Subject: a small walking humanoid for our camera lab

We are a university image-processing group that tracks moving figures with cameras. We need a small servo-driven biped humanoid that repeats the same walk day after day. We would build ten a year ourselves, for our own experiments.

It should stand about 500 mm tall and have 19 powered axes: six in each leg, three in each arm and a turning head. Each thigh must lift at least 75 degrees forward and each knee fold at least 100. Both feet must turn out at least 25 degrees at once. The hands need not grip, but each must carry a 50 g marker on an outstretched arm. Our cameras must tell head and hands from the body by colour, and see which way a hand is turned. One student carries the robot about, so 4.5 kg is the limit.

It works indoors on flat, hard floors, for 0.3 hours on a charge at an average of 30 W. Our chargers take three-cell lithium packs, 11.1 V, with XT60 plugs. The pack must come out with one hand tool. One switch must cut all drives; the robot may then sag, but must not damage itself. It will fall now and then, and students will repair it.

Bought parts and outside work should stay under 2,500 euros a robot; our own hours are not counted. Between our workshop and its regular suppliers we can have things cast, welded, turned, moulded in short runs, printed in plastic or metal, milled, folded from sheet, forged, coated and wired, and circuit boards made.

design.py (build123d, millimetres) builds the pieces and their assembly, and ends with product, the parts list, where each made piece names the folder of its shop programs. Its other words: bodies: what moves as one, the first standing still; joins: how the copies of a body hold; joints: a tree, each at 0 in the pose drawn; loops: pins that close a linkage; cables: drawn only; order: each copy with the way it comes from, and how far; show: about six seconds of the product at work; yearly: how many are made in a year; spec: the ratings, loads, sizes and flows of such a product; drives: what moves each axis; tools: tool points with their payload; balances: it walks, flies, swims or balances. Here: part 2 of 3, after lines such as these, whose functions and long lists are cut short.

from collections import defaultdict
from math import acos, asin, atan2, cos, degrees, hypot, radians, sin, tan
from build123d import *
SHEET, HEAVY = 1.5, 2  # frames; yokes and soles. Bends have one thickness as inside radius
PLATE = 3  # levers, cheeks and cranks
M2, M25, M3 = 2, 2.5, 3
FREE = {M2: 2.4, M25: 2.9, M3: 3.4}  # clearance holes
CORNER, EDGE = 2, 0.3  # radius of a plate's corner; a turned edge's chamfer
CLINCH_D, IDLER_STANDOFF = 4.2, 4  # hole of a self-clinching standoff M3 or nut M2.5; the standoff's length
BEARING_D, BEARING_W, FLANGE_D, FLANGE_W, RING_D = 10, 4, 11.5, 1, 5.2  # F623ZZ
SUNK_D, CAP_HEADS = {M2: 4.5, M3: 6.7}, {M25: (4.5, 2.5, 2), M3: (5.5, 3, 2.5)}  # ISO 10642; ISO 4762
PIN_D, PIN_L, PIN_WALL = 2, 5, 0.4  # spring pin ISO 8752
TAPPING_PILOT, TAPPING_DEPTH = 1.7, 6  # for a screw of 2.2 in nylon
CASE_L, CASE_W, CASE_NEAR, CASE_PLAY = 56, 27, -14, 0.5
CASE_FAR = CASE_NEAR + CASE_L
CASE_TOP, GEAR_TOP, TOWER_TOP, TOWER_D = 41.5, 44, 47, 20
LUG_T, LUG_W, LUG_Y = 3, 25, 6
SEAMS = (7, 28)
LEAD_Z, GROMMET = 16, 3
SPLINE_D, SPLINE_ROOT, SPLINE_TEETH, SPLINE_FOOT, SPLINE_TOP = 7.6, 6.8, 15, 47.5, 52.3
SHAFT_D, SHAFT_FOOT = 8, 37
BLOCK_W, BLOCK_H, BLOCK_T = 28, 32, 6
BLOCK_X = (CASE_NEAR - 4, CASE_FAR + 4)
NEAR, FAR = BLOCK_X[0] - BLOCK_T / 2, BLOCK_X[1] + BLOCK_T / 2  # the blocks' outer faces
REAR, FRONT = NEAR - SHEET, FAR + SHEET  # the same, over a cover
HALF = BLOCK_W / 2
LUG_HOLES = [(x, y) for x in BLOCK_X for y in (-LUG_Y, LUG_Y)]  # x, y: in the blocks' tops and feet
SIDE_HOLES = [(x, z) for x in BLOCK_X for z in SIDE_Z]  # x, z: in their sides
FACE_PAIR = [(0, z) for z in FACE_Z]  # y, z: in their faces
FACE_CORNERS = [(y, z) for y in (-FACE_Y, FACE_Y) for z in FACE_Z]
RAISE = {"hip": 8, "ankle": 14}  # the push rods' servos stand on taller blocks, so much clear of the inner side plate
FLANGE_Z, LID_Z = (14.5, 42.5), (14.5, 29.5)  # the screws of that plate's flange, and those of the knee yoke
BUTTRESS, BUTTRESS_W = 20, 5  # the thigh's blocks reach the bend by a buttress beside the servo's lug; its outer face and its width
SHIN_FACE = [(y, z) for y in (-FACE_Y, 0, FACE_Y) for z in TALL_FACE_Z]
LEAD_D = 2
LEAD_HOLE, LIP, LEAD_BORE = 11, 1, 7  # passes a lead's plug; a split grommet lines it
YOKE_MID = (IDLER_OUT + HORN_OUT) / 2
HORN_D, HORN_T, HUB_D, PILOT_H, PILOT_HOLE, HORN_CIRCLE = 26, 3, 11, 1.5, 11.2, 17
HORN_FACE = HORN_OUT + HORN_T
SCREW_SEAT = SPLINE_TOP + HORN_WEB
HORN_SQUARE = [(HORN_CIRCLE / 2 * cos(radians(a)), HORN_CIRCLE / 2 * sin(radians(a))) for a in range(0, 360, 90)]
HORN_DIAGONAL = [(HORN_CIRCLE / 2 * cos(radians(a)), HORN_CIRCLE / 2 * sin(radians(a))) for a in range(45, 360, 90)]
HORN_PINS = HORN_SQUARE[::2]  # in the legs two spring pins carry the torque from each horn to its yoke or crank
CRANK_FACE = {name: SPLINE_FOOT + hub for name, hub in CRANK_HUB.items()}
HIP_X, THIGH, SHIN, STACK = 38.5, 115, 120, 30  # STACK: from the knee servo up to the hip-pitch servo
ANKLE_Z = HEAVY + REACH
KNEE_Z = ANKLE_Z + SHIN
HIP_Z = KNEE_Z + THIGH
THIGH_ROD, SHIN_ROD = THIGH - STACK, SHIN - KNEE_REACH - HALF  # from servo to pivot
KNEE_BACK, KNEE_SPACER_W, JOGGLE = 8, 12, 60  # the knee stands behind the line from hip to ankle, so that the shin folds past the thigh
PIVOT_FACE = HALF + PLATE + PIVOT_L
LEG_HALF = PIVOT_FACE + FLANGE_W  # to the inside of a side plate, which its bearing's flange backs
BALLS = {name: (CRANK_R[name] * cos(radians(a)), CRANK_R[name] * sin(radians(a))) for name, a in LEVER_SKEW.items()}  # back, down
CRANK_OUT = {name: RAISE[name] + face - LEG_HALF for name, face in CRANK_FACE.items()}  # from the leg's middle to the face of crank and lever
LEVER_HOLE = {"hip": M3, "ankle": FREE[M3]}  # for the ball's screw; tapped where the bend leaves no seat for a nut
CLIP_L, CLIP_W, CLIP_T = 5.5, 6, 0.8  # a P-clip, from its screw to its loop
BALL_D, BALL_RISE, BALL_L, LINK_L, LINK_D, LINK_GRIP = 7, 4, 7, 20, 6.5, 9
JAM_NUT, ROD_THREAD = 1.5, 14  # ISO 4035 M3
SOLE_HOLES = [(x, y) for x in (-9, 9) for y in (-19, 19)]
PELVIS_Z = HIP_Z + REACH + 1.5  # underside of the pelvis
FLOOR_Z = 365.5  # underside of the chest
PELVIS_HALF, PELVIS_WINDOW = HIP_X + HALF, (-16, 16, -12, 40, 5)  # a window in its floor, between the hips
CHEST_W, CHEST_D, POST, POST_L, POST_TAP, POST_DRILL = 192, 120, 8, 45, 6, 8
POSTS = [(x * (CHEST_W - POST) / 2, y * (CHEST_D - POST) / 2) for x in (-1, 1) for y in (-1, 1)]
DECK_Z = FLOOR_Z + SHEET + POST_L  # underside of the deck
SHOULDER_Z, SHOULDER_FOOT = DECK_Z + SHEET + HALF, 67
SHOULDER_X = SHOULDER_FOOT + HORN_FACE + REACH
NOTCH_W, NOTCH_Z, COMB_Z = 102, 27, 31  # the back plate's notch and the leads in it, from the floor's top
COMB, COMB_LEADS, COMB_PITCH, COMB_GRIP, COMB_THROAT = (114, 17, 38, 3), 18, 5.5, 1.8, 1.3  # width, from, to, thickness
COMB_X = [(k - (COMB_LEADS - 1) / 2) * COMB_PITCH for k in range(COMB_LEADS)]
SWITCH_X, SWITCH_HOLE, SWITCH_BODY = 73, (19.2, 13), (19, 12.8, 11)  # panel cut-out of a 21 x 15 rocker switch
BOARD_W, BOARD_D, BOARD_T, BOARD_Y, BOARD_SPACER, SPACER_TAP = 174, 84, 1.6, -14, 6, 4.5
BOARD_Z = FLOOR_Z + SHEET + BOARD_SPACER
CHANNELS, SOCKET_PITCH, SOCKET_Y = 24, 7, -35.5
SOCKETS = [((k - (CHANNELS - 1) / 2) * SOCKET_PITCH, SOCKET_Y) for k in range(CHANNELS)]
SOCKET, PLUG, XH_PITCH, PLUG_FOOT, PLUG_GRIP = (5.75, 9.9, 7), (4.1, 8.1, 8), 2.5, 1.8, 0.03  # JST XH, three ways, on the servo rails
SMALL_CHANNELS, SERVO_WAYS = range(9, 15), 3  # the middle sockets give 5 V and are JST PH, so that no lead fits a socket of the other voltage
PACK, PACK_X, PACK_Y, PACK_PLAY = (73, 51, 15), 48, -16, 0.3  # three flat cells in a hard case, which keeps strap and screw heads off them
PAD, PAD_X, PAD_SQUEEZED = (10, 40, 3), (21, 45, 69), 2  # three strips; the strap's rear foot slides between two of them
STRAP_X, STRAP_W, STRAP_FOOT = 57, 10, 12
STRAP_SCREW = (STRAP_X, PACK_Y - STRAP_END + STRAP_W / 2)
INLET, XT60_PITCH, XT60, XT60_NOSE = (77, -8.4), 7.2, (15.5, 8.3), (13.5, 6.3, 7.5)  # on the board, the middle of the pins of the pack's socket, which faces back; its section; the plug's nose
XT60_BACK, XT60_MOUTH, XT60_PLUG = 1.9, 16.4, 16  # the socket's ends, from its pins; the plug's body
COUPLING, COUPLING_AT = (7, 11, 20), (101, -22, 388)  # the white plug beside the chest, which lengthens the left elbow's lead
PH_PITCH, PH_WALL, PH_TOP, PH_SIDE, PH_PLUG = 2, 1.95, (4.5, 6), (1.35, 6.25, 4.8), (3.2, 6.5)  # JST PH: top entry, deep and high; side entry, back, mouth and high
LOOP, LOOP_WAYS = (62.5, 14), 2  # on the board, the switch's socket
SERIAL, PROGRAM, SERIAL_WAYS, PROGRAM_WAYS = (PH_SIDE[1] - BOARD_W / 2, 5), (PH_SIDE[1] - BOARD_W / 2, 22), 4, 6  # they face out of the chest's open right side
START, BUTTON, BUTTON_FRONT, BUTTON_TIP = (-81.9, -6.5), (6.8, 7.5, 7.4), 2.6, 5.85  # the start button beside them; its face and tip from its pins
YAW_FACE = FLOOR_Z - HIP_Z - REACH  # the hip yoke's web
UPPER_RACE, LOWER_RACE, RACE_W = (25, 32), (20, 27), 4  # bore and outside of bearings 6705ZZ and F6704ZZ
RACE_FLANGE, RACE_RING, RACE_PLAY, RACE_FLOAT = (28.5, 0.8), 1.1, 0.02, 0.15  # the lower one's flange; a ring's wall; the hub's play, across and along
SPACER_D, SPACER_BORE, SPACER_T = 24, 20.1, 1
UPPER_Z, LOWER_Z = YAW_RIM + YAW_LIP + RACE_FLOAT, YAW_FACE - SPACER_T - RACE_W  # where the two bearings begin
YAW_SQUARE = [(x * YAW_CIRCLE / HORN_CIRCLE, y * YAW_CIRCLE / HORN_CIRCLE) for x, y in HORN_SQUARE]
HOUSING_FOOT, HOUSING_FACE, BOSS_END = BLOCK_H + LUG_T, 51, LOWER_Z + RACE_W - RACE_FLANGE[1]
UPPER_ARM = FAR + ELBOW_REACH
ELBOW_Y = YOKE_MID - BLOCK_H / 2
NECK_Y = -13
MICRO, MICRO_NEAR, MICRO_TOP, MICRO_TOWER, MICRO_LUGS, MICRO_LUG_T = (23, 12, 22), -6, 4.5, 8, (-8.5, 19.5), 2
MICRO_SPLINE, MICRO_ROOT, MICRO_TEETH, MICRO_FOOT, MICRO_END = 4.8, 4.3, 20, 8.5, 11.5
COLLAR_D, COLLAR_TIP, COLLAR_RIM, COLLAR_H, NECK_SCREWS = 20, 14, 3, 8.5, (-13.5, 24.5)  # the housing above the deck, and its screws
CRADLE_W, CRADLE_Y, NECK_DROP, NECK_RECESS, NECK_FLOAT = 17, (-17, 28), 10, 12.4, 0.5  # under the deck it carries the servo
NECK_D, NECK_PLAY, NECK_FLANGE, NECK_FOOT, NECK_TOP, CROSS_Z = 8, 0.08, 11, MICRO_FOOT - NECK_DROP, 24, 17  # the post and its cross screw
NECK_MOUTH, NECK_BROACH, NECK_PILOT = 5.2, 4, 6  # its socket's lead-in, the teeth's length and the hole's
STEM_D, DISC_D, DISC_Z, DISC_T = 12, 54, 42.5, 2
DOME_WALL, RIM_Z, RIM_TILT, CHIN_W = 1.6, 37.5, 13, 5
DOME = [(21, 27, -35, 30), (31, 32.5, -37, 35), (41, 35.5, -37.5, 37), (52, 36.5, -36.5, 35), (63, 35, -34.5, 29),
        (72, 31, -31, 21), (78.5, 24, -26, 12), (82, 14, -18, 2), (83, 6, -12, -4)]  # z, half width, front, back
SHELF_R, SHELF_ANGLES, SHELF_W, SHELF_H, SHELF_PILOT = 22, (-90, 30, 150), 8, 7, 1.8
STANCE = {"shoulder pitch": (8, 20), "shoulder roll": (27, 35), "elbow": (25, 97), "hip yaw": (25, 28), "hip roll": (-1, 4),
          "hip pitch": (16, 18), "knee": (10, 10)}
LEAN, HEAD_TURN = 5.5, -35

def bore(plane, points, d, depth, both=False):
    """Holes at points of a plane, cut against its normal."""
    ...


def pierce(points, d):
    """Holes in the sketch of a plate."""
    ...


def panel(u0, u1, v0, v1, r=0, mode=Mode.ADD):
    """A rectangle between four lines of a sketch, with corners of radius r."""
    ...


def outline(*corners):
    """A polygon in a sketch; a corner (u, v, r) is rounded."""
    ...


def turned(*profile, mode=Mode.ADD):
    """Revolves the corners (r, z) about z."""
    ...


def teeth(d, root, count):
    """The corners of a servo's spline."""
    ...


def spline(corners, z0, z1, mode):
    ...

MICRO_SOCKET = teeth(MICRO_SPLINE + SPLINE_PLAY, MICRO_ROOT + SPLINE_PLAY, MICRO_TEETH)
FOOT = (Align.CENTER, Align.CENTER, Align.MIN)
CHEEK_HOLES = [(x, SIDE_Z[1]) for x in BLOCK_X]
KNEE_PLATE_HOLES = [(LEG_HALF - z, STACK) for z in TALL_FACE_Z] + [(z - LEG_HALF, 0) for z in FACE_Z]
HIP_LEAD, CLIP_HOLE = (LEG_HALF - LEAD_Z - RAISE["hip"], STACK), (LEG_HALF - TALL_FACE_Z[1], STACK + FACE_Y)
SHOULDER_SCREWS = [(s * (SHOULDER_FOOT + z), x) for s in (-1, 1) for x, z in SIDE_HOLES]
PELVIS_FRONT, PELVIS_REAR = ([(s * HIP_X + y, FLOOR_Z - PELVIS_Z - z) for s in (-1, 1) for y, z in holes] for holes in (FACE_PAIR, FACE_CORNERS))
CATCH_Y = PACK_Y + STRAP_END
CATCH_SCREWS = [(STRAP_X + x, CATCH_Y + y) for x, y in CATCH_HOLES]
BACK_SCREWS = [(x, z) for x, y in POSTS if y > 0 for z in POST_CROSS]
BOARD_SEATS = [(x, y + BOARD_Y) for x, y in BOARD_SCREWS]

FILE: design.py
# ================================================================ head
def make_neck_housing():
    """Its collar is the head's bearing, and the head's weight rests on it; the servo hangs below and gives torque alone."""
    half, collar, tip, bush = MICRO[1] / 2 + 0.3, COLLAR_D / 2, COLLAR_TIP / 2, NECK_D / 2
    with BuildPart() as housing:
        with BuildSketch():
            panel(-CRADLE_W / 2, CRADLE_W / 2, *CRADLE_Y, CORNER)
        extrude(amount=-NECK_DROP)
        turned((0, 0), (collar, 0), (collar, COLLAR_RIM), (tip, COLLAR_H), (0, COLLAR_H))
        with BuildSketch(Plane.XY.offset(-NECK_DROP)):
            panel(-half, half, MICRO_NEAR - 0.3, MICRO_NEAR + MICRO[0] + 0.3)
        extrude(amount=MICRO_TOP + 0.5, mode=Mode.SUBTRACT)
        turned((0, -NECK_DROP), (NECK_RECESS / 2, -NECK_DROP), (NECK_RECESS / 2, NECK_FLOAT), (bush + EDGE, NECK_FLOAT), (bush, NECK_FLOAT + EDGE), (bush, COLLAR_H), (0, COLLAR_H),
               mode=Mode.SUBTRACT)
        bore(Plane.XY, [(0, y) for y in NECK_SCREWS], TAPPING_PILOT, TAPPING_DEPTH)
        bore(Plane.XY.offset(TAPPING_DEPTH - NECK_DROP), [(0, y) for y in MICRO_LUGS], TAPPING_PILOT, TAPPING_DEPTH)
    return housing.part


def make_neck_post():
    """Its flange keeps it in the housing, and it floats on the servo's spline."""
    r, flange, root, mouth, c = (NECK_D - NECK_PLAY) / 2, NECK_FLANGE / 2, MICRO_ROOT / 2, NECK_MOUTH / 2, EDGE
    with BuildPart() as post:
        turned((root, NECK_FOOT + mouth - root), (mouth, NECK_FOOT), (flange, NECK_FOOT), (flange, 0), (r, 0), (r, NECK_TOP - 2 * c), (r - 2 * c, NECK_TOP), (0, NECK_TOP),
               (0, NECK_FOOT + NECK_PILOT), (root, NECK_FOOT + NECK_PILOT))
        spline(MICRO_SOCKET, NECK_FOOT, NECK_FOOT + NECK_BROACH, Mode.SUBTRACT)
        bore(Plane.XZ, [(0, CROSS_Z)], M2, NECK_D, both=True)
    return post.part


SHELF_HOLES = [(SHELF_R * cos(radians(a)), SHELF_R * sin(radians(a))) for a in SHELF_ANGLES]


def make_head_base():
    """Its stem slides onto the neck post; a sunk screw at the back clocks and holds it."""
    stem, disc, top = STEM_D / 2, DISC_D / 2, DISC_Z + DISC_T
    with BuildPart() as base:
        turned((NECK_D / 2, COLLAR_H), (stem - EDGE, COLLAR_H), (stem, COLLAR_H + EDGE), (stem, DISC_Z), (disc, DISC_Z), (disc, top), (NECK_D / 2, top))
        bore(Plane.XY.offset(top), SHELF_HOLES, FREE[M2], DISC_T)
        with Locations(Plane((0, stem, CROSS_Z), z_dir=(0, 1, 0))):
            CounterSinkHole(FREE[M2] / 2, SUNK_D[M2] / 2, stem, counter_sink_angle=90)
    return base.part


def dome_body(wall):
    """The dome's outside, or with a wall the room in it."""
    low, high = DOME[3][0], DOME[-1][0]
    with BuildPart() as body:
        for z, half, front, back in DOME:
            up = max(z - low, 0) / (high - low)
            inset = wall * (1 - up ** 6)
            with BuildSketch(Plane.XY.offset(z - wall * up ** 2)):
                with Locations((0, (front + back) / 2)):
                    add(Face(Wire(Edge.make_spline([((half - inset) * cos(radians(a)), ((back - front) / 2 - inset) * sin(radians(a))) for a in range(90, 450, 30)], periodic=True))))
        loft()
    return body.part


def make_head_dome():
    """A helmet of clear blue resin, lower at the front, with a tab at the chin and three shelves inside for the base."""
    with BuildPart() as room:
        add(dome_body(DOME_WALL))
        with BuildSketch(Plane.XY.offset(DISC_Z + DISC_T)):
            for a in SHELF_ANGLES:
                with PolarLocations(SHELF_R + 10, 1, a):
                    SlotCenterToCenter(20, SHELF_W)
        extrude(amount=SHELF_H, mode=Mode.SUBTRACT)
    with BuildPart() as below:
        with BuildSketch(Plane((0, 0, RIM_Z), x_dir=(1, 0, 0), z_dir=(0, -sin(radians(RIM_TILT)), cos(radians(RIM_TILT))))):
            Circle(DISC_D)
            panel(-CHIN_W / 2, CHIN_W / 2, -DISC_D, 0, mode=Mode.SUBTRACT)
        extrude(amount=-RIM_Z)
    with BuildPart() as dome:
        add(dome_body(0))
        add(below.part, mode=Mode.SUBTRACT)
        add(room.part, mode=Mode.SUBTRACT)
        bore(Plane.XY.offset(DISC_Z + DISC_T + SHELF_H), SHELF_HOLES, SHELF_PILOT, SHELF_H)
    return dome.part


# ================================================================ bought pieces
def make_servo(lead_end=CASE_NEAR):
    """The case, with motor, gears, potentiometer and amplifier inside."""
    with BuildPart() as case:
        with BuildSketch(Plane.XY.offset(CASE_PLAY)):
            panel(CASE_NEAR, CASE_FAR, -CASE_W / 2, CASE_W / 2, CORNER)
        extrude(amount=CASE_TOP - CASE_PLAY)
        chamfer(case.edges().group_by(Axis.Z)[-1], 1)
        with BuildSketch(Plane.XY.offset(BLOCK_H)):
            panel(NEAR + 0.3, FAR - 0.3, -LUG_W / 2, LUG_W / 2, CORNER)
            pierce(LUG_HOLES, FREE[M3])
        extrude(amount=LUG_T)
        with BuildSketch(Plane.XZ):
            outline((NEAR + 1, BLOCK_H + LUG_T), (FAR - 1, BLOCK_H + LUG_T), (CASE_FAR, CASE_TOP - 2), (CASE_NEAR, CASE_TOP - 2))
        extrude(amount=0.8, both=True)
        with BuildSketch(Plane.XY.offset(CASE_TOP)):
            with Locations((6, 0)):
                SlotCenterToCenter(12, CASE_W - 4)
        extrude(amount=GEAR_TOP - CASE_TOP)
        with Locations((0, 0, GEAR_TOP)):
            Cylinder(TOWER_D / 2, TOWER_TOP - GEAR_TOP, align=FOOT)
        with BuildSketch(*[Plane.XY.offset(z) for z in SEAMS]):
            panel(CASE_NEAR - 1, CASE_FAR + 1, -CASE_W, CASE_W)
            panel(CASE_NEAR + 0.3, CASE_FAR - 0.3, 0.3 - CASE_W / 2, CASE_W / 2 - 0.3, CORNER, mode=Mode.SUBTRACT)
        extrude(amount=0.4, mode=Mode.SUBTRACT)
        with Locations((lead_end, 0, LEAD_Z)):
            Box(2 * GROMMET, 7, 4.5)
        bore(Plane.XY.offset(TOWER_TOP), [(0, 0)], SHAFT_D + 0.06, TOWER_TOP - SHAFT_FOOT + 0.05)
    return case.part


def make_servo_output():
    with BuildPart() as output:
        with Locations((0, 0, SHAFT_FOOT)):
            Cylinder(SHAFT_D / 2, SPLINE_FOOT - 0.2 - SHAFT_FOOT, align=FOOT)
        spline(teeth(SPLINE_D, SPLINE_ROOT, SPLINE_TEETH), SPLINE_FOOT - 0.2, SPLINE_TOP, Mode.ADD)
        bore(Plane.XY.offset(SPLINE_TOP), [(0, 0)], M3, 9)
    return output.part


def make_neck_servo():
    with BuildPart() as case:
        with BuildSketch(Plane.XY.offset(MICRO_TOP)):
            panel(MICRO_NEAR, MICRO_NEAR + MICRO[0], -MICRO[1] / 2, MICRO[1] / 2, 1)
        extrude(amount=-MICRO[2])
        with BuildSketch():
            panel(MICRO_LUGS[0] - 2.2, MICRO_LUGS[1] + 2.2, -MICRO[1] / 2, MICRO[1] / 2, 1)
            pierce([(x, 0) for x in MICRO_LUGS], 2.6)
        extrude(amount=-MICRO_LUG_T)
        Cylinder(MICRO[1] / 2 - 0.2, MICRO_TOWER, align=FOOT)
        bore(Plane.XY.offset(MICRO_TOWER), [(0, 0)], 5.06, MICRO_TOWER + 0.05)
    return case.part


def make_neck_servo_output():
    with BuildPart() as output:
        Cylinder(2.5, MICRO_FOOT - 0.2, align=FOOT)
        spline(teeth(MICRO_SPLINE, MICRO_ROOT, MICRO_TEETH), MICRO_FOOT - 0.2, MICRO_END, Mode.ADD)
        bore(Plane.XY.offset(MICRO_END), [(0, 0)], M2, 6)
    return output.part


def make_outer_ring():
    """With its shields; the flange is at the top."""
    inside, shield, neck = RING_D / 2 + 0.03, 4.1, BEARING_W - FLANGE_W
    with BuildPart() as ring:
        turned((inside, 0.2), (shield, 0.2), (shield, 0), (BEARING_D / 2 - 0.15, 0), (BEARING_D / 2, 0.15), (BEARING_D / 2, neck), (FLANGE_D / 2, neck), (FLANGE_D / 2, BEARING_W),
               (shield, BEARING_W), (shield, BEARING_W - 0.2), (inside, BEARING_W - 0.2))
    return ring.part


def race(size, flange=None):
    """The outer ring of a thin bearing, with its shields; a flange is at the top."""
    inside, outside = size[0] / 2 + RACE_RING + 0.03, size[1] / 2
    shield = outside - RACE_RING + 0.3
    rim = [(outside, RACE_W - flange[1]), (flange[0] / 2, RACE_W - flange[1]), (flange[0] / 2, RACE_W)] if flange else [(outside, RACE_W - 0.15), (outside - 0.15, RACE_W)]
    with BuildPart() as ring:
        turned((inside, 0.3), (shield, 0.3), (shield, 0), (outside - 0.15, 0), (outside, 0.15), *rim, (shield, RACE_W), (shield, RACE_W - 0.3), (inside, RACE_W - 0.3))
    return ring.part


def tube(outside, inside, length):
    with BuildPart() as part:
        Cylinder(outside / 2, length, align=FOOT)
        Cylinder(inside / 2, length, align=FOOT, mode=Mode.SUBTRACT)
    return part.part


def make_grommet():
    """The sheet's outer face is z = 0."""
    bore_r, waist, rim = LEAD_BORE / 2, LEAD_HOLE / 2, LEAD_HOLE / 2 + LIP
    with BuildPart() as grommet:
        turned((bore_r, SHEET), (rim, SHEET, 1), (rim, 0), (waist, 0), (waist, -SHEET), (rim, -SHEET), (waist - 0.3, -2 * SHEET), (bore_r, -2 * SHEET))
    return grommet.part


def make_lead_clip():
    """A P-clip about its screw; the loop is closed on the lead."""
    loop = (CLIP_L, LEAD_D / 2 + CLIP_T)
    with BuildPart() as clip:
        with BuildSketch(Plane.XZ):
            panel(-CLIP_W / 2, CLIP_L, 0, 2 * CLIP_T)
            with Locations(loop):
                Circle(loop[1])
            pierce([loop], LEAD_D)
        extrude(amount=CLIP_W / 2, both=True)
        bore(Plane.XY.offset(2 * CLIP_T), [(0, 0)], FREE[M25], 2 * CLIP_T)
    return clip.part


def make_link_ball():
    """About its centre, with the collar that it stands on."""
    with BuildPart() as ball:
        Sphere(BALL_D / 2)
        split(bisect_by=Plane.XY.offset(BALL_L - BALL_RISE), keep=Keep.BOTTOM)
        with Locations((0, 0, -BALL_RISE)):
            Cylinder(2.2, BALL_RISE, align=FOOT)
            Cylinder(3, 1, align=FOOT)
        bore(Plane.XY, [(0, 0)], M3 + 0.05, BALL_RISE, both=True)
    return ball.part


def make_link_socket():
    with BuildPart() as socket:
        Cylinder(5, 4)
        with BuildSketch(Plane.YZ.offset(6)):
            Circle(LINK_D / 2)
        extrude(amount=LINK_L - 6)
        with Locations((4, 0, 0)):
            Box(6, LINK_D - 1, 3.6)
        Sphere(BALL_D / 2 + 0.03, mode=Mode.SUBTRACT)
        bore(Plane.YZ.offset(LINK_L), [(0, 0)], M3, LINK_GRIP + 3)
    return socket.part


def make_battery():
    with BuildPart() as pack:
        with BuildSketch(Plane.XZ):
            RectangleRounded(PACK[0], PACK[2], 4)
        extrude(amount=PACK[1] / 2, both=True)
        fillet(pack.edges().group_by(Axis.Y)[0] + pack.edges().group_by(Axis.Y)[-1], CORNER)
    return pack.part


def make_power_switch():
    """The panel's face is z = 0; two catches spring out behind the panel."""
    w, h, deep = SWITCH_BODY
    with BuildPart() as switch:
        Box(w + 2, 15, 2, align=FOOT)
        with Locations((0, 0, -deep)):
            Box(w, h, deep, align=FOOT)
        with BuildSketch(Plane.XZ):
            outline((-8, 2), (8, 2), (8, 5), (0, 3.2), (-8, 3))
        extrude(amount=5, both=True)
        with BuildSketch(Plane.XZ):
            outline((-w / 2 - 0.6, -SHEET), (w / 2 + 0.6, -SHEET), (w / 2 - 0.1, -7), (0.1 - w / 2, -7))
        extrude(amount=2.5, both=True)
        with Locations((-3.5, 0, -deep - 6), (3.5, 0, -deep - 6)):
            Box(0.8, 4.8, 6, align=FOOT)
    return switch.part


def make_servo_socket():
    with BuildPart() as socket:
        Box(*SOCKET, align=FOOT)
        with Locations((0, 0, PLUG_FOOT)):
            Box(*PLUG, align=FOOT, mode=Mode.SUBTRACT)
        with Locations((SOCKET[0] / 2, 0, PLUG_FOOT + 1)):
            Box(2, 1.5, SOCKET[2], align=FOOT, mode=Mode.SUBTRACT)
    return socket.part


def make_servo_plug():
    """A rib keys it in its socket."""
    with BuildPart() as plug:
        Box(PLUG[0] + PLUG_GRIP, PLUG[1] + PLUG_GRIP, PLUG[2], align=FOOT)
        with Locations((PLUG[0] / 2, 0, 1.5)):
            Box(1.4, 1.2, PLUG[2] - 1.5, align=FOOT)
    return plug.part


def keyed_nose(less):
    """The section of an XT60's nose; two cut corners key it."""
    u, v = (XT60_NOSE[0] - less) / 2, (XT60_NOSE[1] - less) / 2
    outline((-u, -v), (u - 2, -v), (u, 2 - v), (u, v - 2), (u - 2, v), (-u, v))


def make_power_socket():
    """Lies on the board; its mouth is z = 0."""
    with BuildPart() as shroud:
        with Locations((0, 0, -XT60_MOUTH - XT60_BACK)):
            Box(*XT60, XT60_MOUTH + XT60_BACK, align=FOOT)
        with BuildSketch():
            keyed_nose(PLUG_GRIP)
        extrude(amount=-XT60_NOSE[2], mode=Mode.SUBTRACT)
    return shroud.part


def make_power_plug():
    """With the sheath over its solder cups."""
    with BuildPart() as plug:
        with BuildSketch():
            RectangleRounded(*XT60, 1)
        extrude(amount=XT60_PLUG)
        with BuildSketch():
            keyed_nose(0)
        extrude(amount=-XT60_NOSE[2])
    return plug.part


def make_lead_coupling():
    """Plug and socket, latched, about their middle; the lead runs through along z"""
    thick, wide, long = COUPLING
    with BuildPart() as coupling:
        with BuildSketch():
            RectangleRounded(thick, wide, 0.8)
        extrude(amount=-long / 2)
        with BuildSketch():
            RectangleRounded(thick - 1.6, wide - 1.6, 0.5)
        extrude(amount=long / 2)
        with BuildSketch(Plane.XZ):
            outline((thick / 2 - 1, long / 2 - 2), (thick / 2 + 1.5, long / 2 - 2), (thick / 2 + 1, -4), (thick / 2 - 1, -4))
        extrude(amount=2, both=True)
        bore(Plane.XY, [(0, 0)], LEAD_D, long, both=True)
    return coupling.part


def ph_socket(ways, deep, high):
    """A JST PH shroud, open toward +z, with a slot for the plug's rib."""
    wide = (ways - 1) * PH_PITCH + 2 * PH_WALL
    with BuildPart() as socket:
        Box(wide, deep, high, align=FOOT)
        with Locations((0, 0, PLUG_FOOT)):
            Box(wide - 1.2, PH_PLUG[0], high, align=FOOT, mode=Mode.SUBTRACT)
        with Locations((0, deep / 2, PLUG_FOOT + 1)):
            Box((ways - 1) * PH_PITCH - 1, deep / 2, high, align=FOOT, mode=Mode.SUBTRACT)
    return socket.part


def ph_plug(ways):
    """A JST PH housing; a rib keys it in its socket."""
    pins = (ways - 1) * PH_PITCH
    with BuildPart() as plug:
        Box(pins + 2 * PH_WALL - 1.2 + PLUG_GRIP, PH_PLUG[0] + PLUG_GRIP, PH_PLUG[1], align=FOOT)
        with Locations((0, PH_PLUG[0] / 2, 1.5)):
            Box(pins - 1.2, 1.2, PH_PLUG[1] - 1.5, align=FOOT)
    return plug.part


def make_start_button():
    """Stands on the board about its pins; it is pressed toward +x."""
    with BuildPart() as button:
        with Locations((BUTTON[0] / 2 - BUTTON_FRONT, 0, 0)):
            Box(*BUTTON, align=FOOT)
        with BuildSketch(Plane.YZ):
            with Locations((0, 4)):
                Circle(1.75)
        extrude(amount=-BUTTON_TIP)
    return button.part


def make_board_spacer():
    """Hexagon, with a stud above and a thread below."""
    with BuildPart() as spacer:
        with BuildSketch():
            RegularPolygon(2.75, 6, major_radius=False)
        extrude(amount=BOARD_SPACER)
        Cylinder(M3 / 2, 2 * BOARD_SPACER, align=FOOT)
        bore(Plane.XY.reverse(), [(0, 0)], M3, SPACER_TAP)
    return spacer.part


def make_clinch_nut():
    with BuildPart() as part:
        turned((M25 / 2, -0.9), (CLINCH_D / 2, -0.9), (CLINCH_D / 2, 0), (3.15, 0), (3.15, 1.5), (M25 / 2, 1.5))
    return part.part


def screw(d, length, head, high, key):
    with BuildPart() as part:
        turned((0, -length), (d / 2 - 0.3, -length), (d / 2, 0.3 - length), (d / 2, 0), (head / 2, 0), (head / 2, 0.2 * high), (0.42 * head, 0.6 * high), (0.26 * head, high), (0, high))
        with BuildSketch(Plane.XY.offset(high)):
            RegularPolygon(key / 2, 6, major_radius=False)
        extrude(amount=-0.6 * high, mode=Mode.SUBTRACT)
    return part.part


def cap_screw(d, length):
    head, high, key = CAP_HEADS[d]
    with BuildPart() as part:
        turned((0, -length), (d / 2 - EDGE, -length), (d / 2, EDGE - length), (d / 2, 0), (head / 2, 0), (head / 2, high - EDGE), (head / 2 - EDGE, high), (0, high))
        with BuildSketch(Plane.XY.offset(high)):
            RegularPolygon(key / 2, 6, major_radius=False)
        extrude(amount=-0.6 * high, mode=Mode.SUBTRACT)
    return part.part


def make_spring_pin():
    """As it sits in its holes, with the slit nearly shut; its outer end is z = 0."""
    r, inside, lead, long = PIN_D / 2, PIN_D / 2 - PIN_WALL, 0.15, 0.45
    with BuildPart() as pin:
        turned((inside, -PIN_L), (r - lead, -PIN_L), (r, long - PIN_L), (r, -long), (r - lead, 0), (inside, 0))
        with Locations((r, 0, -PIN_L / 2)):
            Box(PIN_D, 0.1, PIN_L, mode=Mode.SUBTRACT)
    return pin.part


def sunk_screw(d, length):
    with BuildPart() as part:
        turned((0, -length), (d / 2, -length), (d / 2, (d - SUNK_D[d]) / 2), (SUNK_D[d] / 2, 0), (0, 0))
    return part.part


def nut(d, across, flats, high):
    """A locknut's collar stands above its flats."""
    with BuildPart() as part:
        with BuildSketch():
            RegularPolygon(across / 2, 6, major_radius=False)
        extrude(amount=flats)
        Cylinder(across / 2 - 0.15, high, align=FOOT)
        Cylinder(d / 2, high, align=FOOT, mode=Mode.SUBTRACT)
    return part.part


X, Y, Z = Vector(1, 0, 0), Vector(0, 1, 0), Vector(0, 0, 1)
SIDES = {"left": 1, "right": -1}
AXES = {}  # name: the body that it is on, the body that it moves, a point, its direction, its angle as drawn
POSE = {"trunk": Rot(LEAN, 0, 0)}


def frame(origin, x, z):
    return Location(Plane(origin, x_dir=x, z_dir=z))


def point(at, p):
    return (at * Pos(p)).position


def way(at, v):
    return point(at, v) - at.position


def hinge(name, on, moves, at, axis, angle):
    AXES[name] = (on, moves, Vector(at), axis, angle)
    POSE[moves] = POSE[on] * Pos(at) * Location((0, 0, 0), tuple(axis), angle) * Pos(-Vector(at))


def linkage(side, name, link, lever_body, servo_z, pivot_z, turn):
    """A parallelogram of crank, rod and lever; the crank keeps the attitude of the lever's body."""
    x, (back, down) = SIDES[side] * (HIP_X + CRANK_OUT[name] + BALL_RISE), BALLS[name]
    hinge(f"{side} {name} crank", f"{side} {link}", f"{side} {name} crank", (x, 0, servo_z), X, turn)
    hinge(f"{side} {name} rod", f"{side} {name} crank", f"{side} {name} rod", (x, back, servo_z - down), X, -turn)
    LOOPS.append((f"{side} {name} rod", f"{side} {lever_body}", (x, back, pivot_z - down)))


def pose_robot():
    LOOPS.clear()
    hinge("neck pan", "trunk", "head", (0, NECK_Y, DECK_Z), Z, HEAD_TURN)
    for k, (side, s) in enumerate(SIDES.items()):
        shoulder, hip, ankle = (s * SHOULDER_X, 0, SHOULDER_Z), (s * HIP_X, 0, HIP_Z), (s * HIP_X, 0, ANKLE_Z)
        chains = [[("shoulder pitch", "shoulder", (s * (SHOULDER_FOOT + TOWER_TOP), 0, SHOULDER_Z), -X), ("shoulder roll", "upper arm", shoulder, -s * Y),
                   ("elbow", "forearm", (s * SHOULDER_X, ELBOW_Y, SHOULDER_Z - UPPER_ARM), -X)],
                  [("hip yaw", "hip yoke", (s * HIP_X, 0, PELVIS_Z), s * Z), ("hip roll", "hip", hip, -s * Y), ("hip pitch", "thigh", hip, -X), ("knee", "shin", (s * HIP_X, KNEE_BACK, KNEE_Z), X)]]
        for chain in chains:
            on = "trunk"
            for name, body, at, axis in chain:
                hinge(f"{side} {name}", on, f"{side} {body}", at, axis, STANCE[name][k])
                on = f"{side} {body}"
        up = way(POSE[f"{side} shin"].inverse(), Z)
        pitch = degrees(atan2(up.Y, up.Z))
        hinge(f"{side} ankle pitch", f"{side} shin", f"{side} ankle", ankle, -X, pitch)
        hinge(f"{side} ankle roll", f"{side} ankle", f"{side} foot", ankle, s * Y, s * degrees(asin(up.X)))
        linkage(side, "hip", "thigh", "hip", HIP_Z - THIGH_ROD, HIP_Z, STANCE["hip pitch"][k])
        linkage(side, "ankle", "shin", "ankle", ANKLE_Z + SHIN_ROD, ANKLE_Z, -pitch)
    return [point(POSE[f"{side} foot"], (s * HIP_X, 0, ANKLE_Z)) for side, s in SIDES.items()]


LOOPS = []
left_ankle, right_ankle = pose_robot()
POSE["trunk"] = Rot(0, degrees(atan2(left_ankle.Z - right_ankle.Z, left_ankle.X - right_ankle.X)), 0) * POSE["trunk"]
left_ankle, right_ankle = pose_robot()
POSE["trunk"] = Pos(Vector(0, 0, ANKLE_Z) - (left_ankle + right_ankle) / 2) * POSE["trunk"]
pose_robot()


def spot(body, p):
    return [round(v, 4) for v in point(POSE[body], p)]


def heading(body, v):
    return [round(c, 6) for c in way(POSE[body], v)]


# ================================================================ every copy: its place, its body and its step of assembly
PLACES, BODIES, JOINS, SERVOS, YOKES = defaultdict(list), {body: [] for body in POSE}, [], {}, {}
GROUPS = []


def locked(size):
    """Every screw in a plain metal thread is set with thread lock."""
    return f"Screw {size}, thread lock"


SHORT, SMALL, BASE, LONG = map(locked, ("M2.5x5", "M2.5x6", "M3x6", "M3x8"))
CAP = "Cap screw M3x8 class 12.9, thread lock"  # keeps a crank's horn shut on the spline's end against the rod's pull
KNEE_STOP = "Cap screw M2.5x6, thread lock"  # without power the knee yoke folds onto these heads, which stand higher than the lead between them


def copy(piece, body, at):
    PLACES[piece].append(POSE[body] * at)
    BODIES[body].append(name := f"{piece}-{len(PLACES[piece])}")
    return name

class Bench:
    """What is put together in one place, step by step. Ways are given in the frame `at`."""

    def __init__(self, name, body):
        self.name, self.body, self.steps = name, body, []

    def step(self, names, at, source, travel, body=None):
        self.steps.append({"put": names, **({"from": heading(body or self.body, way(at, source)), "travel": travel} if self.steps else {})})

    def put(self, piece, at, source=Z, travel=20, body=None):
        name = copy(piece, body or self.body, at)
        self.step([name], at, source, travel, body)
        return name

    def take(self, other, at, source, travel, body=None, seat=None):
        """seat: a last short move, given from its place outward."""
        GROUPS.append({"group": other.name, "steps": other.steps})
        if seat:
            self.slide([f"@{other.name}"], seat, source * travel, body=body)
        else:
            self.step([f"@{other.name}"], at, source, travel, body)

    def screws(self, piece, at, points, out, body=None, travel=9):
        self.step([copy(piece, body or self.body, at * Location(Plane(p, z_dir=out))) for p in points], at, out, travel, body)

    def slide(self, names, *moves, body=None):
        """Brought in along several straight moves, given from its place outward."""
        self.steps.append({"put": names, "path": [heading(body or self.body, move) for move in moves]})

    def plugs(self, piece, seats, out):
        """Brought in through an open side of the chest, and pushed down into their sockets."""
        names = [copy(piece, self.body, at) for at in seats.values()]
        self.slide(names, Z * 6, out)
        JOINS.extend([name, socket, "press"] for name, socket in zip(names, seats))

    def grommet(self, plate, at, p, out):
        JOINS.append([self.put("Grommet", at * Location(Plane(p, z_dir=out)), Z, 5), plate, "snap"])

    def rings(self, kind, holder, seat, source, turns_with):
        """A bearing, pressed into its holder; gives its outer and its inner ring."""
        outer = copy(f"{kind} outer ring", self.body, seat)
        PLACES[f"{kind} inner ring"].append(POSE[self.body] * seat)
        BODIES[turns_with].append(inner := f"{kind} inner ring-{len(PLACES[f'{kind} inner ring'])}")
        self.step([outer, inner], seat, source, 5 if source.Z > 0 else 18)
        JOINS.append([outer, holder, "press"])
        return outer, inner

    def bearing(self, plate, at, p, out, turns_with):
        """Pressed in up to its flange, from the side out; p is the middle of its other end. Gives its outer ring."""
        return self.rings("Bearing", plate, at * Location(Plane(p, z_dir=out)), Z, turns_with)[0]

    def pins(self, at, face, *holders):
        names = [copy("Spring pin", self.body, at * Pos(x, y, face)) for x, y in HORN_PINS]
        self.step(names, at, Z, PIN_L + 1)
        JOINS.extend([name, holder, "press"] for name in names for holder in holders)


def servo_on_blocks(joint, kind, body, at, output_body, output_at, block="Servo block", rise=0, hand=1):
    """rise: how far the blocks reach under the servo; hand: -1 turns them over."""
    unit = Bench(f"{joint} servo", body)
    SERVOS[joint] = [copy(kind, body, at), copy(f"{kind} output", output_body, output_at)]
    unit.step(SERVOS[joint], at, Z, 0)
    for x, end in zip(BLOCK_X, (-1, 1)):
        unit.put(block, at * frame((x, 0, -rise), hand * Y, hand * X), end * hand * Z, 10)
    return unit


def servo_unit(joint, kind, body, at, output_body, output_at, *blocks):
    """A servo, screwed to its two blocks."""
    unit = servo_on_blocks(joint, kind, body, at, output_body, output_at, *blocks)
    unit.screws(LONG, at, [(x, y, BLOCK_H + LUG_T) for x, y in LUG_HOLES], Z)
    return unit


def yaw_unit(side, at):
    """The housing comes with its bearings and hub, and centres itself on the spline before its screws are tightened."""
    body, cartridge = f"{side} hip yoke", Bench(f"{side} yaw bearing", "trunk")
    housing = cartridge.put("Yaw housing", at)
    rings = [cartridge.rings("Upper yaw bearing", housing, at * Pos(0, 0, UPPER_Z), -Z, body), cartridge.rings("Lower yaw bearing", housing, at * Pos(0, 0, LOWER_Z), Z, body)]
    hub = cartridge.put("Yaw hub", at, -Z, 25, body)
    JOINS.extend([inner, hub, "glue"] for _, inner in rings)  # retaining compound
    unit = servo_on_blocks(f"{side} hip yaw", "Trunk servo", "trunk", at, body, at)
    unit.take(cartridge, at, Z, 20)
    unit.screws(locked("M3x25"), at, [(x, y, HOUSING_FACE) for x, y in LUG_HOLES], Z, travel=27)
    return unit


def base_screws(bench, at):
    bench.screws(BASE, at, [(x, y, -SHEET) for x, y in LUG_HOLES], -Z)


def lever_screws(bench, at):
    for piece, holes in (("Lever screw, thread lock", LUG_HOLES[:2]), (LONG, LUG_HOLES[2:])):
        bench.screws(piece, at, [(x, y, -PLATE) for x, y in holes], -Z)


def idler_base(unit, piece, at, fasten=base_screws):
    """Screws a plate with the idler's standoff under a servo."""
    plate = Bench(f"{unit.name} base", unit.body)
    JOINS.append([plate.put(piece, at), plate.put("Standoff M3x4", at * Rot(180, 0, 0), -Z, IDLER_STANDOFF + 2), "press"])
    unit.take(plate, at, -Z, 15)
    fasten(unit, at)


def yoke_unit(name, piece, body, at, turns_with):
    unit = Bench(name, body)
    YOKES[body] = unit.put(piece, at)
    unit.bearing(YOKES[body], at, (0, 0, -IDLER_STANDOFF), -Z, turns_with)
    return unit


def fit_horn(bench, body, at):
    bench.put("Horn", at, Z, 14, body)
    bench.screws(LONG, at, [(0, 0, SCREW_SEAT)], Z, body, 14)


def close_yoke(bench, yoke_body, yoke_at, servo_body, servo_at):
    bench.screws(LONG, servo_at, [(0, 0, -IDLER_STANDOFF - BEARING_W)], -Z, servo_body)
    if yoke_body.endswith(("shoulder", "upper arm")):
        fit_horn(bench, yoke_body, yoke_at)
        size = locked("M2x5")
    else:
        horn, size = Bench(f"{yoke_body} horn", yoke_body), SHORT
        horn.pins(yoke_at, HORN_FACE, horn.put("Grey horn", yoke_at), YOKES[yoke_body])
        bench.take(horn, yoke_at, Z, 14, yoke_body)
        bench.screws(LONG, yoke_at, [(0, 0, SCREW_SEAT)], Z, yoke_body, 14)
    bench.screws(size, yoke_at, [(x, y, HORN_FACE) for x, y in HORN_DIAGONAL], Z, yoke_body)


def fit_crank(bench, name, body, at):
    """Crank and horn are joined on the bench, and go onto the spline as one."""
    crank, under = Bench(body, body), CRANK_FACE[name]
    horn = crank.put(f"{name.title()} horn", at)
    crank.pins(at, under + HORN_T, horn, crank.put("Hip crank" if name == "hip" else "Crank", at * Pos(0, 0, under - PLATE), -Z, 14))
    crank.screws(SMALL, at, [(x, y, under + HORN_T) for x, y in HORN_DIAGONAL], Z)
    bench.take(crank, at, Z, 10, body)
    bench.screws(CAP, at, [(0, 0, SCREW_SEAT)], Z, body, 18)


def cross_unit(side, name, z, along, yoke_body, yoke_at):
    """A roll servo with the pitch pivots on its cheeks and the lever behind."""
    s, body = SIDES[side], f"{side} {name}"
    at = frame((s * HIP_X, YOKE_MID, z), along, -Y)
    unit = servo_unit(f"{side} {name} roll", "Leg servo", body, at, yoke_body, yoke_at)
    idler_base(unit, f"{side.title()} {name} lever", at, lever_screws)
    for k in (-1, 1):
        cheek = Bench(f"{body} cheek {k + 2}", body)
        plate = cheek.put("Cheek", at * frame((0, k * (HALF + PLATE / 2), 0), X, -Y))
        JOINS.append([cheek.put("Pivot spacer", at * frame((0, k * (HALF + PLATE), YOKE_MID), X, k * Y), Z, 5), plate, "press"])
        unit.take(cheek, at, k * Y, 10)
        unit.screws(SMALL, at, [(x, k * (HALF + PLATE), h) for x, h in CHEEK_HOLES], k * Y)
    return unit, at


def pitch_unit(side, name, link, z, toward, length, block_side, flange_screw):
    """The servo of a push rod between the side plates of thigh or shin; toward: the way to the pivot. Gives the frame of its blocks too."""
    s, body, crank, upright = SIDES[side], f"{side} {link}", f"{side} {name} crank", Location()
    base = frame((s * (HIP_X - LEG_HALF), 0, z), -Y, s * X)
    at = base * Pos(0, 0, RAISE[name])
    crank_at = frame(at.position, Y * BALLS[name][0] - Z * BALLS[name][1], s * X)
    unit = servo_unit(f"{side} {name} pitch", "Leg servo", body, at, crank, crank_at, f"{link.title()} block", RAISE[name], -s * toward.Z)
    for piece, k in ((f"Inner {link} plate", -1), (f"{side.title()} {link} plate", 1)):
        plate = Bench(f"{body} plate {k + 2}", body)
        name_of = plate.put(piece, frame((s * (HIP_X + k * (LEG_HALF + SHEET / 2)), 0, z), -Y, (-Y).cross(toward)))
        ring = plate.bearing(name_of, upright, Vector(s * (HIP_X + k * (PIVOT_FACE + BEARING_W)), 0, z) + toward * length, -k * s * X, f"{side} {name}")
        JOINS.append([ring, name_of, "glue"])  # retaining compound in the seat and under the flange
        unit.take(plate, upright, toward if k > 0 else -s * X, 20)
        if k < 0:
            base_screws(unit, base)
    unit.screws(flange_screw, upright, [point(base, (x, 0, h)) + toward * (block_side + SHEET) for x in BLOCK_X for h in FLANGE_Z], toward)
    fit_crank(unit, name, crank, crank_at)
    return unit, base


def pivots(bench, s, body, z):
    """A screw clamps each inner ring to its spacer."""
    for k in (-1, 1):
        bench.screws(locked("M3x12"), Location(), [(s * HIP_X + k * (PIVOT_FACE + BEARING_W), 0, z)], k * X, body, 14)


def fit_rod(bench, side, name, piece, servo_z, pivot_z):
    s, body, toward = SIDES[side], f"{side} {name} rod", Z * (1 if pivot_z > servo_z else -1)
    crank, lever, (back, down) = f"{side} {name} crank", f"{side} {name}", BALLS[name]
    crank_at, lever_at = (frame((s * (HIP_X + CRANK_OUT[name] + BALL_RISE), back, z - down), along, s * X) for z, along in ((servo_z, toward), (pivot_z, -toward)))
    rod = Bench(body, body)
    rod.put(piece, crank_at * frame((LINK_L - LINK_GRIP, 0, 0), Y, X))
    for holder, at in ((crank, crank_at), (lever, lever_at)):
        rod.put("Jam nut M3", at * frame((LINK_L + JAM_NUT, 0, 0), Y, -X), Z, LINK_GRIP + 4)
        rod.step([copy("Link socket", body, at), copy("Link ball", holder, at)], at, -X, LINK_GRIP + 2)
    bench.take(rod, Location(), s * X, 15, body)
    bench.screws(locked("M3x10"), crank_at, [(0, 0, BALL_L - BALL_RISE)], Z, crank, 14)
    if LEVER_HOLE[name] == M3:
        bench.screws(locked("M3x10"), lever_at, [(0, 0, BALL_L - BALL_RISE)], Z, lever, 14)
    else:
        bench.screws("Screw M3x16", lever_at, [(0, 0, BALL_L - BALL_RISE)], Z, lever, 18)
        bench.put("Locknut M3", lever_at * frame((0, 0, -BALL_RISE - PLATE), X, -Z), Z, 5.5, lever)


def build_leg(side, hip_yoke_at):
    s, upright = SIDES[side], Location()
    thigh_body, shin_body, foot_body = (f"{side} {b}" for b in ("thigh", "shin", "foot"))
    knee_at = frame((s * (HIP_X + LEG_HALF), KNEE_BACK, KNEE_Z), -Y, -s * X)
    knee_yoke_at = frame(knee_at.position, Z, -s * X)
    foot_at = frame((s * HIP_X, YOKE_MID, ANKLE_Z), Z, -Y)

    leg, _ = pitch_unit(side, "hip", "thigh", HIP_Z - THIGH_ROD, Z, THIGH_ROD, BUTTRESS, SMALL)
    knee = servo_unit(f"{side} knee", "Leg servo", thigh_body, knee_at, shin_body, knee_yoke_at)
    idler_base(knee, "Base plate", knee_at)
    leg.take(knee, upright, -Z, 20)
    leg.put("Knee spacer", knee_at * Pos(FAR + KNEE_BACK / 2, 0, 0), X, 10)
    plate_at = lambda y: frame((s * HIP_X, y, KNEE_Z), -s * X, s * Y)
    on_face = lambda y, holes, step=0: [(s * (HIP_X - u), y + (step if h == 0 else 0), KNEE_Z + h) for u, h in holes]
    leg.put("Knee plate", plate_at(-FAR - SHEET / 2), -s * Z, 10)
    leg.screws(SMALL, upright, on_face(-FRONT, KNEE_PLATE_HOLES[:2]), -Y)
    leg.screws(locked("M2.5x14"), upright, on_face(-FRONT, KNEE_PLATE_HOLES[2:]), -Y, travel=16)
    plate = leg.put(f"{side.title()} thigh back plate", plate_at(SHEET / 2 - NEAR), s * Z, 12)
    leg.screws(KNEE_STOP, upright, on_face(-REAR, KNEE_PLATE_HOLES[:2]), Y)
    leg.screws(SMALL, upright, on_face(-REAR, KNEE_PLATE_HOLES[2:], KNEE_BACK), Y)
    lead, clip = on_face(-REAR, [HIP_LEAD, CLIP_HOLE])
    leg.grommet(plate, upright, lead, Y)
    leg.put("Lead clip", frame(clip, -s * X, Y), Z, 5)
    leg.screws(SMALL, upright, [Vector(clip) + Y * 2 * CLIP_T], Y)
    hip, hip_at = cross_unit(side, "hip", HIP_Z, -Z, f"{side} hip yoke", hip_yoke_at)
    leg.take(hip, upright, Z, 70, hip.body)
    pivots(leg, s, hip.body, HIP_Z)

    shin, shin_at = pitch_unit(side, "ankle", "shin", ANKLE_Z + SHIN_ROD, -Z, SHIN_ROD, HALF, SHORT)
    shin.put("Shin cover", shin_at * frame((FAR, 0, 0), Y, X), Z, 10)
    shin.screws(SMALL, shin_at, [(FRONT, y, h) for y, h in SHIN_FACE], X)
    shin.take(yoke_unit(f"{side} knee yoke", f"{side.title()} knee yoke", shin_body, knee_yoke_at, thigh_body), upright, Z, 10)
    shin.screws(SMALL, upright, [point(shin_at, (x, 0, h)) + Z * (HALF + HEAVY) for x in BLOCK_X for h in LID_Z], Z)
    ankle, ankle_at = cross_unit(side, "ankle", ANKLE_Z, Z, foot_body, foot_at)
    shin.take(ankle, upright, -Z, 70, ankle.body)
    pivots(shin, s, ankle.body, ANKLE_Z)
    foot = yoke_unit(f"{side} foot", "Foot yoke", foot_body, foot_at, ankle.body)
    foot.put(f"{side.title()} sole", Pos(s * HIP_X, 0, 0), -Z, 10)
    foot.screws("Sole screw, thread lock", upright, [(s * HIP_X + x, y, 0) for x, y in SOLE_HOLES], -Z)
    shin.take(foot, upright, -Z, 45, foot_body, Y * 0.4)
    close_yoke(shin, foot_body, foot_at, ankle.body, ankle_at)

    leg.take(shin, upright, -Z, 40, shin_body)
    close_yoke(leg, shin_body, knee_yoke_at, thigh_body, knee_at)
    fit_rod(leg, side, "hip", "Thigh rod", HIP_Z - THIGH_ROD, HIP_Z)
    fit_rod(leg, side, "ankle", "Shin rod", ANKLE_Z + SHIN_ROD, ANKLE_Z)
    return leg, hip_at


def build_arm(side, shoulder_yoke_at):
    s, upper_body, fore_body = SIDES[side], f"{side} upper arm", f"{side} forearm"
    upper_at = frame((s * SHOULDER_X, YOKE_MID, SHOULDER_Z), -Z, -Y)
    elbow_at = frame((s * (SHOULDER_X - YOKE_MID), ELBOW_Y, SHOULDER_Z - UPPER_ARM), -Z, s * X)
    arm = servo_unit(f"{side} shoulder roll", "Arm servo", upper_body, upper_at, f"{side} shoulder", shoulder_yoke_at)
    idler_base(arm, "Arm channel", upper_at)
    arm.take(yoke_unit(f"{side} elbow yoke", "Elbow yoke", upper_body, elbow_at, fore_body), upper_at, X, 10)
    arm.screws(SMALL, upper_at, [(FAR + HEAVY, y, z) for y, z in FACE_CORNERS], X)
    fore = servo_unit(f"{side} elbow", "Arm servo", fore_body, elbow_at, upper_body, elbow_at)
    idler_base(fore, "Arm channel", elbow_at)
    HANDS[side] = fore.put(f"{side.title()} hand", elbow_at, X, 10)
    fore.screws(SMALL, elbow_at, [(FRONT, y, z) for y, z in FACE_PAIR], X)
    arm.take(fore, elbow_at, X, 45)
    close_yoke(arm, upper_body, elbow_at, fore_body, elbow_at)
    return arm, upper_at


def build_deck(shoulder_yokes):
    upright, deck = Location(), Bench("deck", "trunk")
    plate = deck.put("Deck", Pos(0, 0, DECK_Z))
    for side, s in SIDES.items():
        at = frame((s * SHOULDER_FOOT, 0, SHOULDER_Z), Y, s * X)
        unit = servo_unit(f"{side} shoulder pitch", "Trunk servo", "trunk", at, f"{side} shoulder", at)
        unit.put("Shoulder plate", at, -Z, 10)
        base_screws(unit, at)
        cover = unit.put("Shoulder hood", frame((s * SHOULDER_FOOT - (s < 0) * BLOCK_H, 0, SHOULDER_Z), Y, X), Y, 35)
        unit.grommet(cover, at, (FRONT, 0, LEAD_Z), X)
        for x, out, holes in ((REAR, -X, FACE_CORNERS + FACE_PAIR), (FRONT, X, FACE_CORNERS)):
            unit.screws(SMALL, at, [(x, y, z) for y, z in holes], out)
        body = f"{side} shoulder"
        fit_horn(unit, body, at)
        unit.take(yoke_unit(f"{body} yoke", "Shoulder yoke", body, shoulder_yokes[side], f"{side} upper arm"), at, Z, 10, body)
        unit.screws(SHORT, at, [(x, y, HORN_FACE + HEAVY) for x, y in HORN_SQUARE], Z, body)
        deck.take(unit, upright, Z, 10)
    deck.screws(SMALL, upright, [(x, y, DECK_Z) for x, y in SHOULDER_SCREWS], -Z)
    neck_at = Pos(0, NECK_Y, DECK_Z)
    neck, servo_at = Bench("neck", "trunk"), neck_at * Pos(0, 0, -NECK_DROP)
    neck.put("Neck housing", neck_at)
    neck.put("Neck post", neck_at, -Z, 36, "head")
    SERVOS["neck pan"] = [copy("Neck servo", "trunk", servo_at * Rot(0, 0, 90)), copy("Neck servo output", "head", servo_at)]
    neck.step(SERVOS["neck pan"], upright, -Z, 15)
    neck.screws("Tapping screw", servo_at, [(0, y, -MICRO_LUG_T) for y in MICRO_LUGS], -Z)
    deck.take(neck, upright, -Z, 26)
    deck.screws("Tapping screw", neck_at, [(0, y, SHEET) for y in NECK_SCREWS], Z)
    deck.put("Strap catch", Pos(STRAP_X, CATCH_Y, DECK_Z), -Z, 5)
    deck.screws("Tapping screw", upright, [(x, y, DECK_Z + SHEET) for x, y in CATCH_SCREWS], Z)
    JOINS.extend([deck.put("Battery pad", Pos(x, PACK_Y, DECK_Z), -Z, 5), plate, "glue"] for x in PAD_X)
    return deck, neck_at


def fit_electrics(robot):
    """Board and pack go in at the front of the finished robot, and come out the same way."""
    upright, top = Location(), BOARD_Z + BOARD_T
    on_board = lambda p, dx=0, dy=0, dz=0: (p[0] + dx, p[1] + BOARD_Y + dy, top + dz)
    inlet_at, loop_at = frame(on_board(INLET, 0, XT60_MOUTH, XT60[1] / 2), -X, Y), frame(on_board(LOOP), Y, Z)
    controller = Bench("controller", "trunk")
    board = controller.put("Controller board", Pos(0, BOARD_Y, BOARD_Z))
    seats = [frame(on_board(p), -Y if k in SMALL_CHANNELS else X, Z) for k, p in enumerate(SOCKETS)]
    sockets = [copy("Small servo socket" if k in SMALL_CHANNELS else "Servo socket", "trunk", at) for k, at in enumerate(seats)]
    inlet, loop = copy("Power socket", "trunk", inlet_at), copy("Switch socket", "trunk", loop_at)
    ports = [copy(piece, "trunk", frame(on_board(p, PH_SIDE[0], 0, PH_SIDE[2] / 2), -Y, -X)) for piece, p in (("Serial socket", SERIAL), ("Programming socket", PROGRAM))]
    soldered = [*sockets, inlet, loop, *ports, copy("Start button", "trunk", Pos(on_board(START)))]
    controller.step(soldered, upright, Z, 5)
    JOINS.extend([name, board, "solder"] for name in soldered)
    controller.step([copy("Board spacer", "trunk", Pos(x, y, FLOOR_Z + SHEET)) for x, y in BOARD_SEATS], upright, -Z, 8)
    controller.screws("Locknut M3", upright, [(x, y, top) for x, y in BOARD_SEATS], Z, travel=6)
    robot.take(controller, upright, -Y, 95)
    for x, y in BOARD_SEATS:
        robot.screws(locked("M3x5"), upright, [(x, y, FLOOR_Z)], -Z)
    for piece, small in (("Servo plug", False), ("Small servo plug", True)):
        robot.plugs(piece, {sockets[k]: seats[k] * Pos(0, 0, PLUG_FOOT) for k in CHANNEL_OF.values() if (k in SMALL_CHANNELS) == small}, -Y * 20)

    back, back_at = Bench("back", "trunk"), frame((0, CHEST_D / 2, FLOOR_Z + SHEET), X, -Y)
    plate = back.put("Back plate", back_at)
    JOINS.append([back.put("Lead comb", back_at * Pos(0, 0, -SHEET), -Z, 5), plate, "glue"])
    JOINS.append([back.put("Power switch", back_at * frame((SWITCH_X, POST_L / 2, -SHEET), X, -Z), Z, 20), plate, "snap"])
    robot.take(back, upright, Y, 20)
    robot.screws(SMALL, back_at, [(x, z, -SHEET) for x, z in BACK_SCREWS], -Z)
    robot.plugs("Switch plug", {loop: loop_at * Pos(0, 0, PLUG_FOOT)}, X * 40)

    pack = Bench("pack", "trunk")
    strap = pack.put("Battery strap", Pos(STRAP_X, PACK_Y, DECK_Z))
    JOINS.append([pack.put("Clinch nut M2.5", frame((*STRAP_SCREW, DECK_Z - SHEET), X, -Z), Z, 3), strap, "press"])
    pack.put("Battery", Pos(PACK_X, PACK_Y, DECK_Z - PAD_SQUEEZED - PACK[2] / 2), Z, 20)
    robot.take(pack, upright, -Y, 90)
    robot.screws(SHORT, upright, [(*STRAP_SCREW, DECK_Z + SHEET)], Z)
    plug = copy("Power plug", "trunk", inlet_at)
    robot.slide([plug], Y * (XT60_NOSE[2] + 0.5), X * 30)
    JOINS.append([plug, inlet, "press"])
    robot.put("Lead coupling", frame(COUPLING_AT, X, Y), X, 10)


def build_robot():
    upright, robot = Location(), Bench("robot", "trunk")
    hip_yokes = {side: frame((s * HIP_X, YOKE_MID, HIP_Z), -Z, -Y) for side, s in SIDES.items()}
    shoulder_yokes = {side: frame((s * SHOULDER_X, YOKE_MID, SHOULDER_Z), s * X, -Y) for side, s in SIDES.items()}
    yaw = {side: frame((s * HIP_X, 0, FLOOR_Z), Y, -Z) for side, s in SIDES.items()}

    robot.put("Chest floor", Pos(0, 0, FLOOR_Z))
    for side, at in yaw.items():
        robot.take(yaw_unit(side, at), upright, -Z, 10)
        base_screws(robot, at)
    shell = robot.put("Pelvis", Pos(0, 0, PELVIS_Z), -Z, 60)
    for y, out, holes in ((REAR, -Y, PELVIS_FRONT), (FRONT, Y, PELVIS_REAR)):
        robot.screws(SMALL, upright, [(x, y, PELVIS_Z + z) for x, z in holes], out)
    for side, s in SIDES.items():
        robot.grommet(shell, yaw[side], (FRONT, 0, LEAD_Z), X)
        robot.put("Pelvis side", frame((s * (PELVIS_HALF + SHEET / 2), 0, FLOOR_Z), Y, -X), -s * Z, 10)
        robot.screws(SMALL, upright, [(s * (PELVIS_HALF + SHEET), x, FLOOR_Z - z) for x, z in SIDE_HOLES], s * X)
        body = f"{side} hip yoke"
        robot.put("Yaw spacer", yaw[side] * Pos(0, 0, YAW_FACE - SPACER_T), Z, 4, body)
        robot.take(yoke_unit(body, "Hip yoke", body, hip_yokes[side], f"{side} hip"), upright, -Z, 10)
        robot.screws(SMALL, yaw[side], [(x, y, YAW_FACE + HEAVY) for x, y in YAW_SQUARE], Z, body)

    for piece in ("Post spacer", "Chest post"):
        robot.step([copy(piece, "trunk", Pos(x, y, FLOOR_Z + SHEET)) for x, y in POSTS], upright, Z, 15)
    robot.screws(locked("M3x12"), upright, [(x, y, FLOOR_Z) for x, y in POSTS], -Z, travel=14)
    deck, neck_at = build_deck(shoulder_yokes)
    robot.take(deck, upright, Z, 30)
    robot.screws(BASE, upright, [(x, y, DECK_Z + SHEET) for x, y in POSTS], Z)

    for side, s in SIDES.items():
        leg, hip_at = build_leg(side, hip_yokes[side])
        robot.take(leg, upright, -Z, 45, f"{side} hip yoke", -Y * 0.4)
        close_yoke(robot, f"{side} hip yoke", hip_yokes[side], f"{side} hip", hip_at)
        arm, upper_at = build_arm(side, shoulder_yokes[side])
        robot.take(arm, upright, s * X, 50, f"{side} shoulder")
        close_yoke(robot, f"{side} shoulder", shoulder_yokes[side], arm.body, upper_at)

    head = Bench("head", "head")
    head.put("Head dome", neck_at)
    head.put("Head base", neck_at, -Z, 20)
    head.screws("Dome screw", neck_at, [(x, y, DISC_Z) for x, y in SHELF_HOLES], -Z)
    robot.take(head, upright, Z, 18)
    robot.screws("Neck screw", neck_at, [(0, STEM_D / 2, CROSS_Z)], Y, "head", 10)
    fit_electrics(robot)
    return GROUPS + robot.steps


CHANNEL_OF = {"right hip roll": 0, "right elbow": 1, "right shoulder roll": 2, "right shoulder pitch": 3, "right hip yaw": 4, "right ankle roll": 5, "right hip pitch": 6,
              "right knee": 7, "right ankle pitch": 8, "neck pan": 14, "left ankle pitch": 15, "left knee": 16, "left hip pitch": 17, "left hip yaw": 18,
              "left shoulder pitch": 19, "left shoulder roll": 20, "left elbow": 21, "left ankle roll": 22, "left hip roll": 23}
HANDS = {}
ORDER = build_robot()

# ================================================================ leads, laid in free loops as slack for the joints
POWER_D, THIN_D, ARCH, TIGHT = 3.5, 1.3, 7.2, 6.5  # the pack's wires, those of switch and neck; bends of a servo's lead
PLUG_Y, PLUG_Z = SOCKET_Y + BOARD_Y, BOARD_Z + BOARD_T + PLUG_FOOT + PLUG[2]
SLOT = FLOOR_Z + SHEET + COMB_Z
TOOTH_OF = dict(zip([name for name in CHANNEL_OF if name != "neck pan"], COMB_X))
LEAD_NEAR, LEAD_FAR = CASE_NEAR - GROMMET, CASE_FAR + GROMMET
RED, BROWN, PALE = "#a8322e plastic", "#5a2a2a plastic", "#cdb9c0 plastic"


def cable(d, finish, stations):
    """Stations (body, point) or (body, point, direction); where no direction is given it runs smoothly through."""
    places = [point(POSE[body], p) for body, p, *_ in stations]
    through = []
    for k, (body, p, *along) in enumerate(stations):
        if along:
            run = way(POSE[body], along[0])
        else:
            before, after = places[k] - places[k - 1], places[k + 1] - places[k]
            run = before / before.length ** 2 + after / after.length ** 2
        through.append([body, spot(body, p), [round(c, 4) for c in run.normalized()]])
    return {"d": d, "finish": finish, "through": through}


def to_plug(joint):
    x = SOCKETS[CHANNEL_OF[joint]][0]
    return [("trunk", (x, PLUG_Y + ARCH, PLUG_Z + ARCH), -Y), ("trunk", (x, PLUG_Y, PLUG_Z), -Z)]


def by_comb(joint):
    """In through the comb on the back plate, and forward over the board, on either side of the neck servo."""
    x = TOOTH_OF[joint]
    return [("trunk", (x, CHEST_D / 2 + SHEET + COMB[3] + 1, SLOT), -Y), ("trunk", (x, CHEST_D / 2 - 2, SLOT), -Y), ("trunk", (0.8 * x + (9 if x > 0 else -9), 12, PLUG_Z + 5), -Y), *to_plug(joint)]


def up_the_back(joint, y):
    return [("trunk", (TOOTH_OF[joint], y, SLOT - 16), Z), *by_comb(joint)]


def on_trunk(*points):
    return [("trunk", p) for p in points]
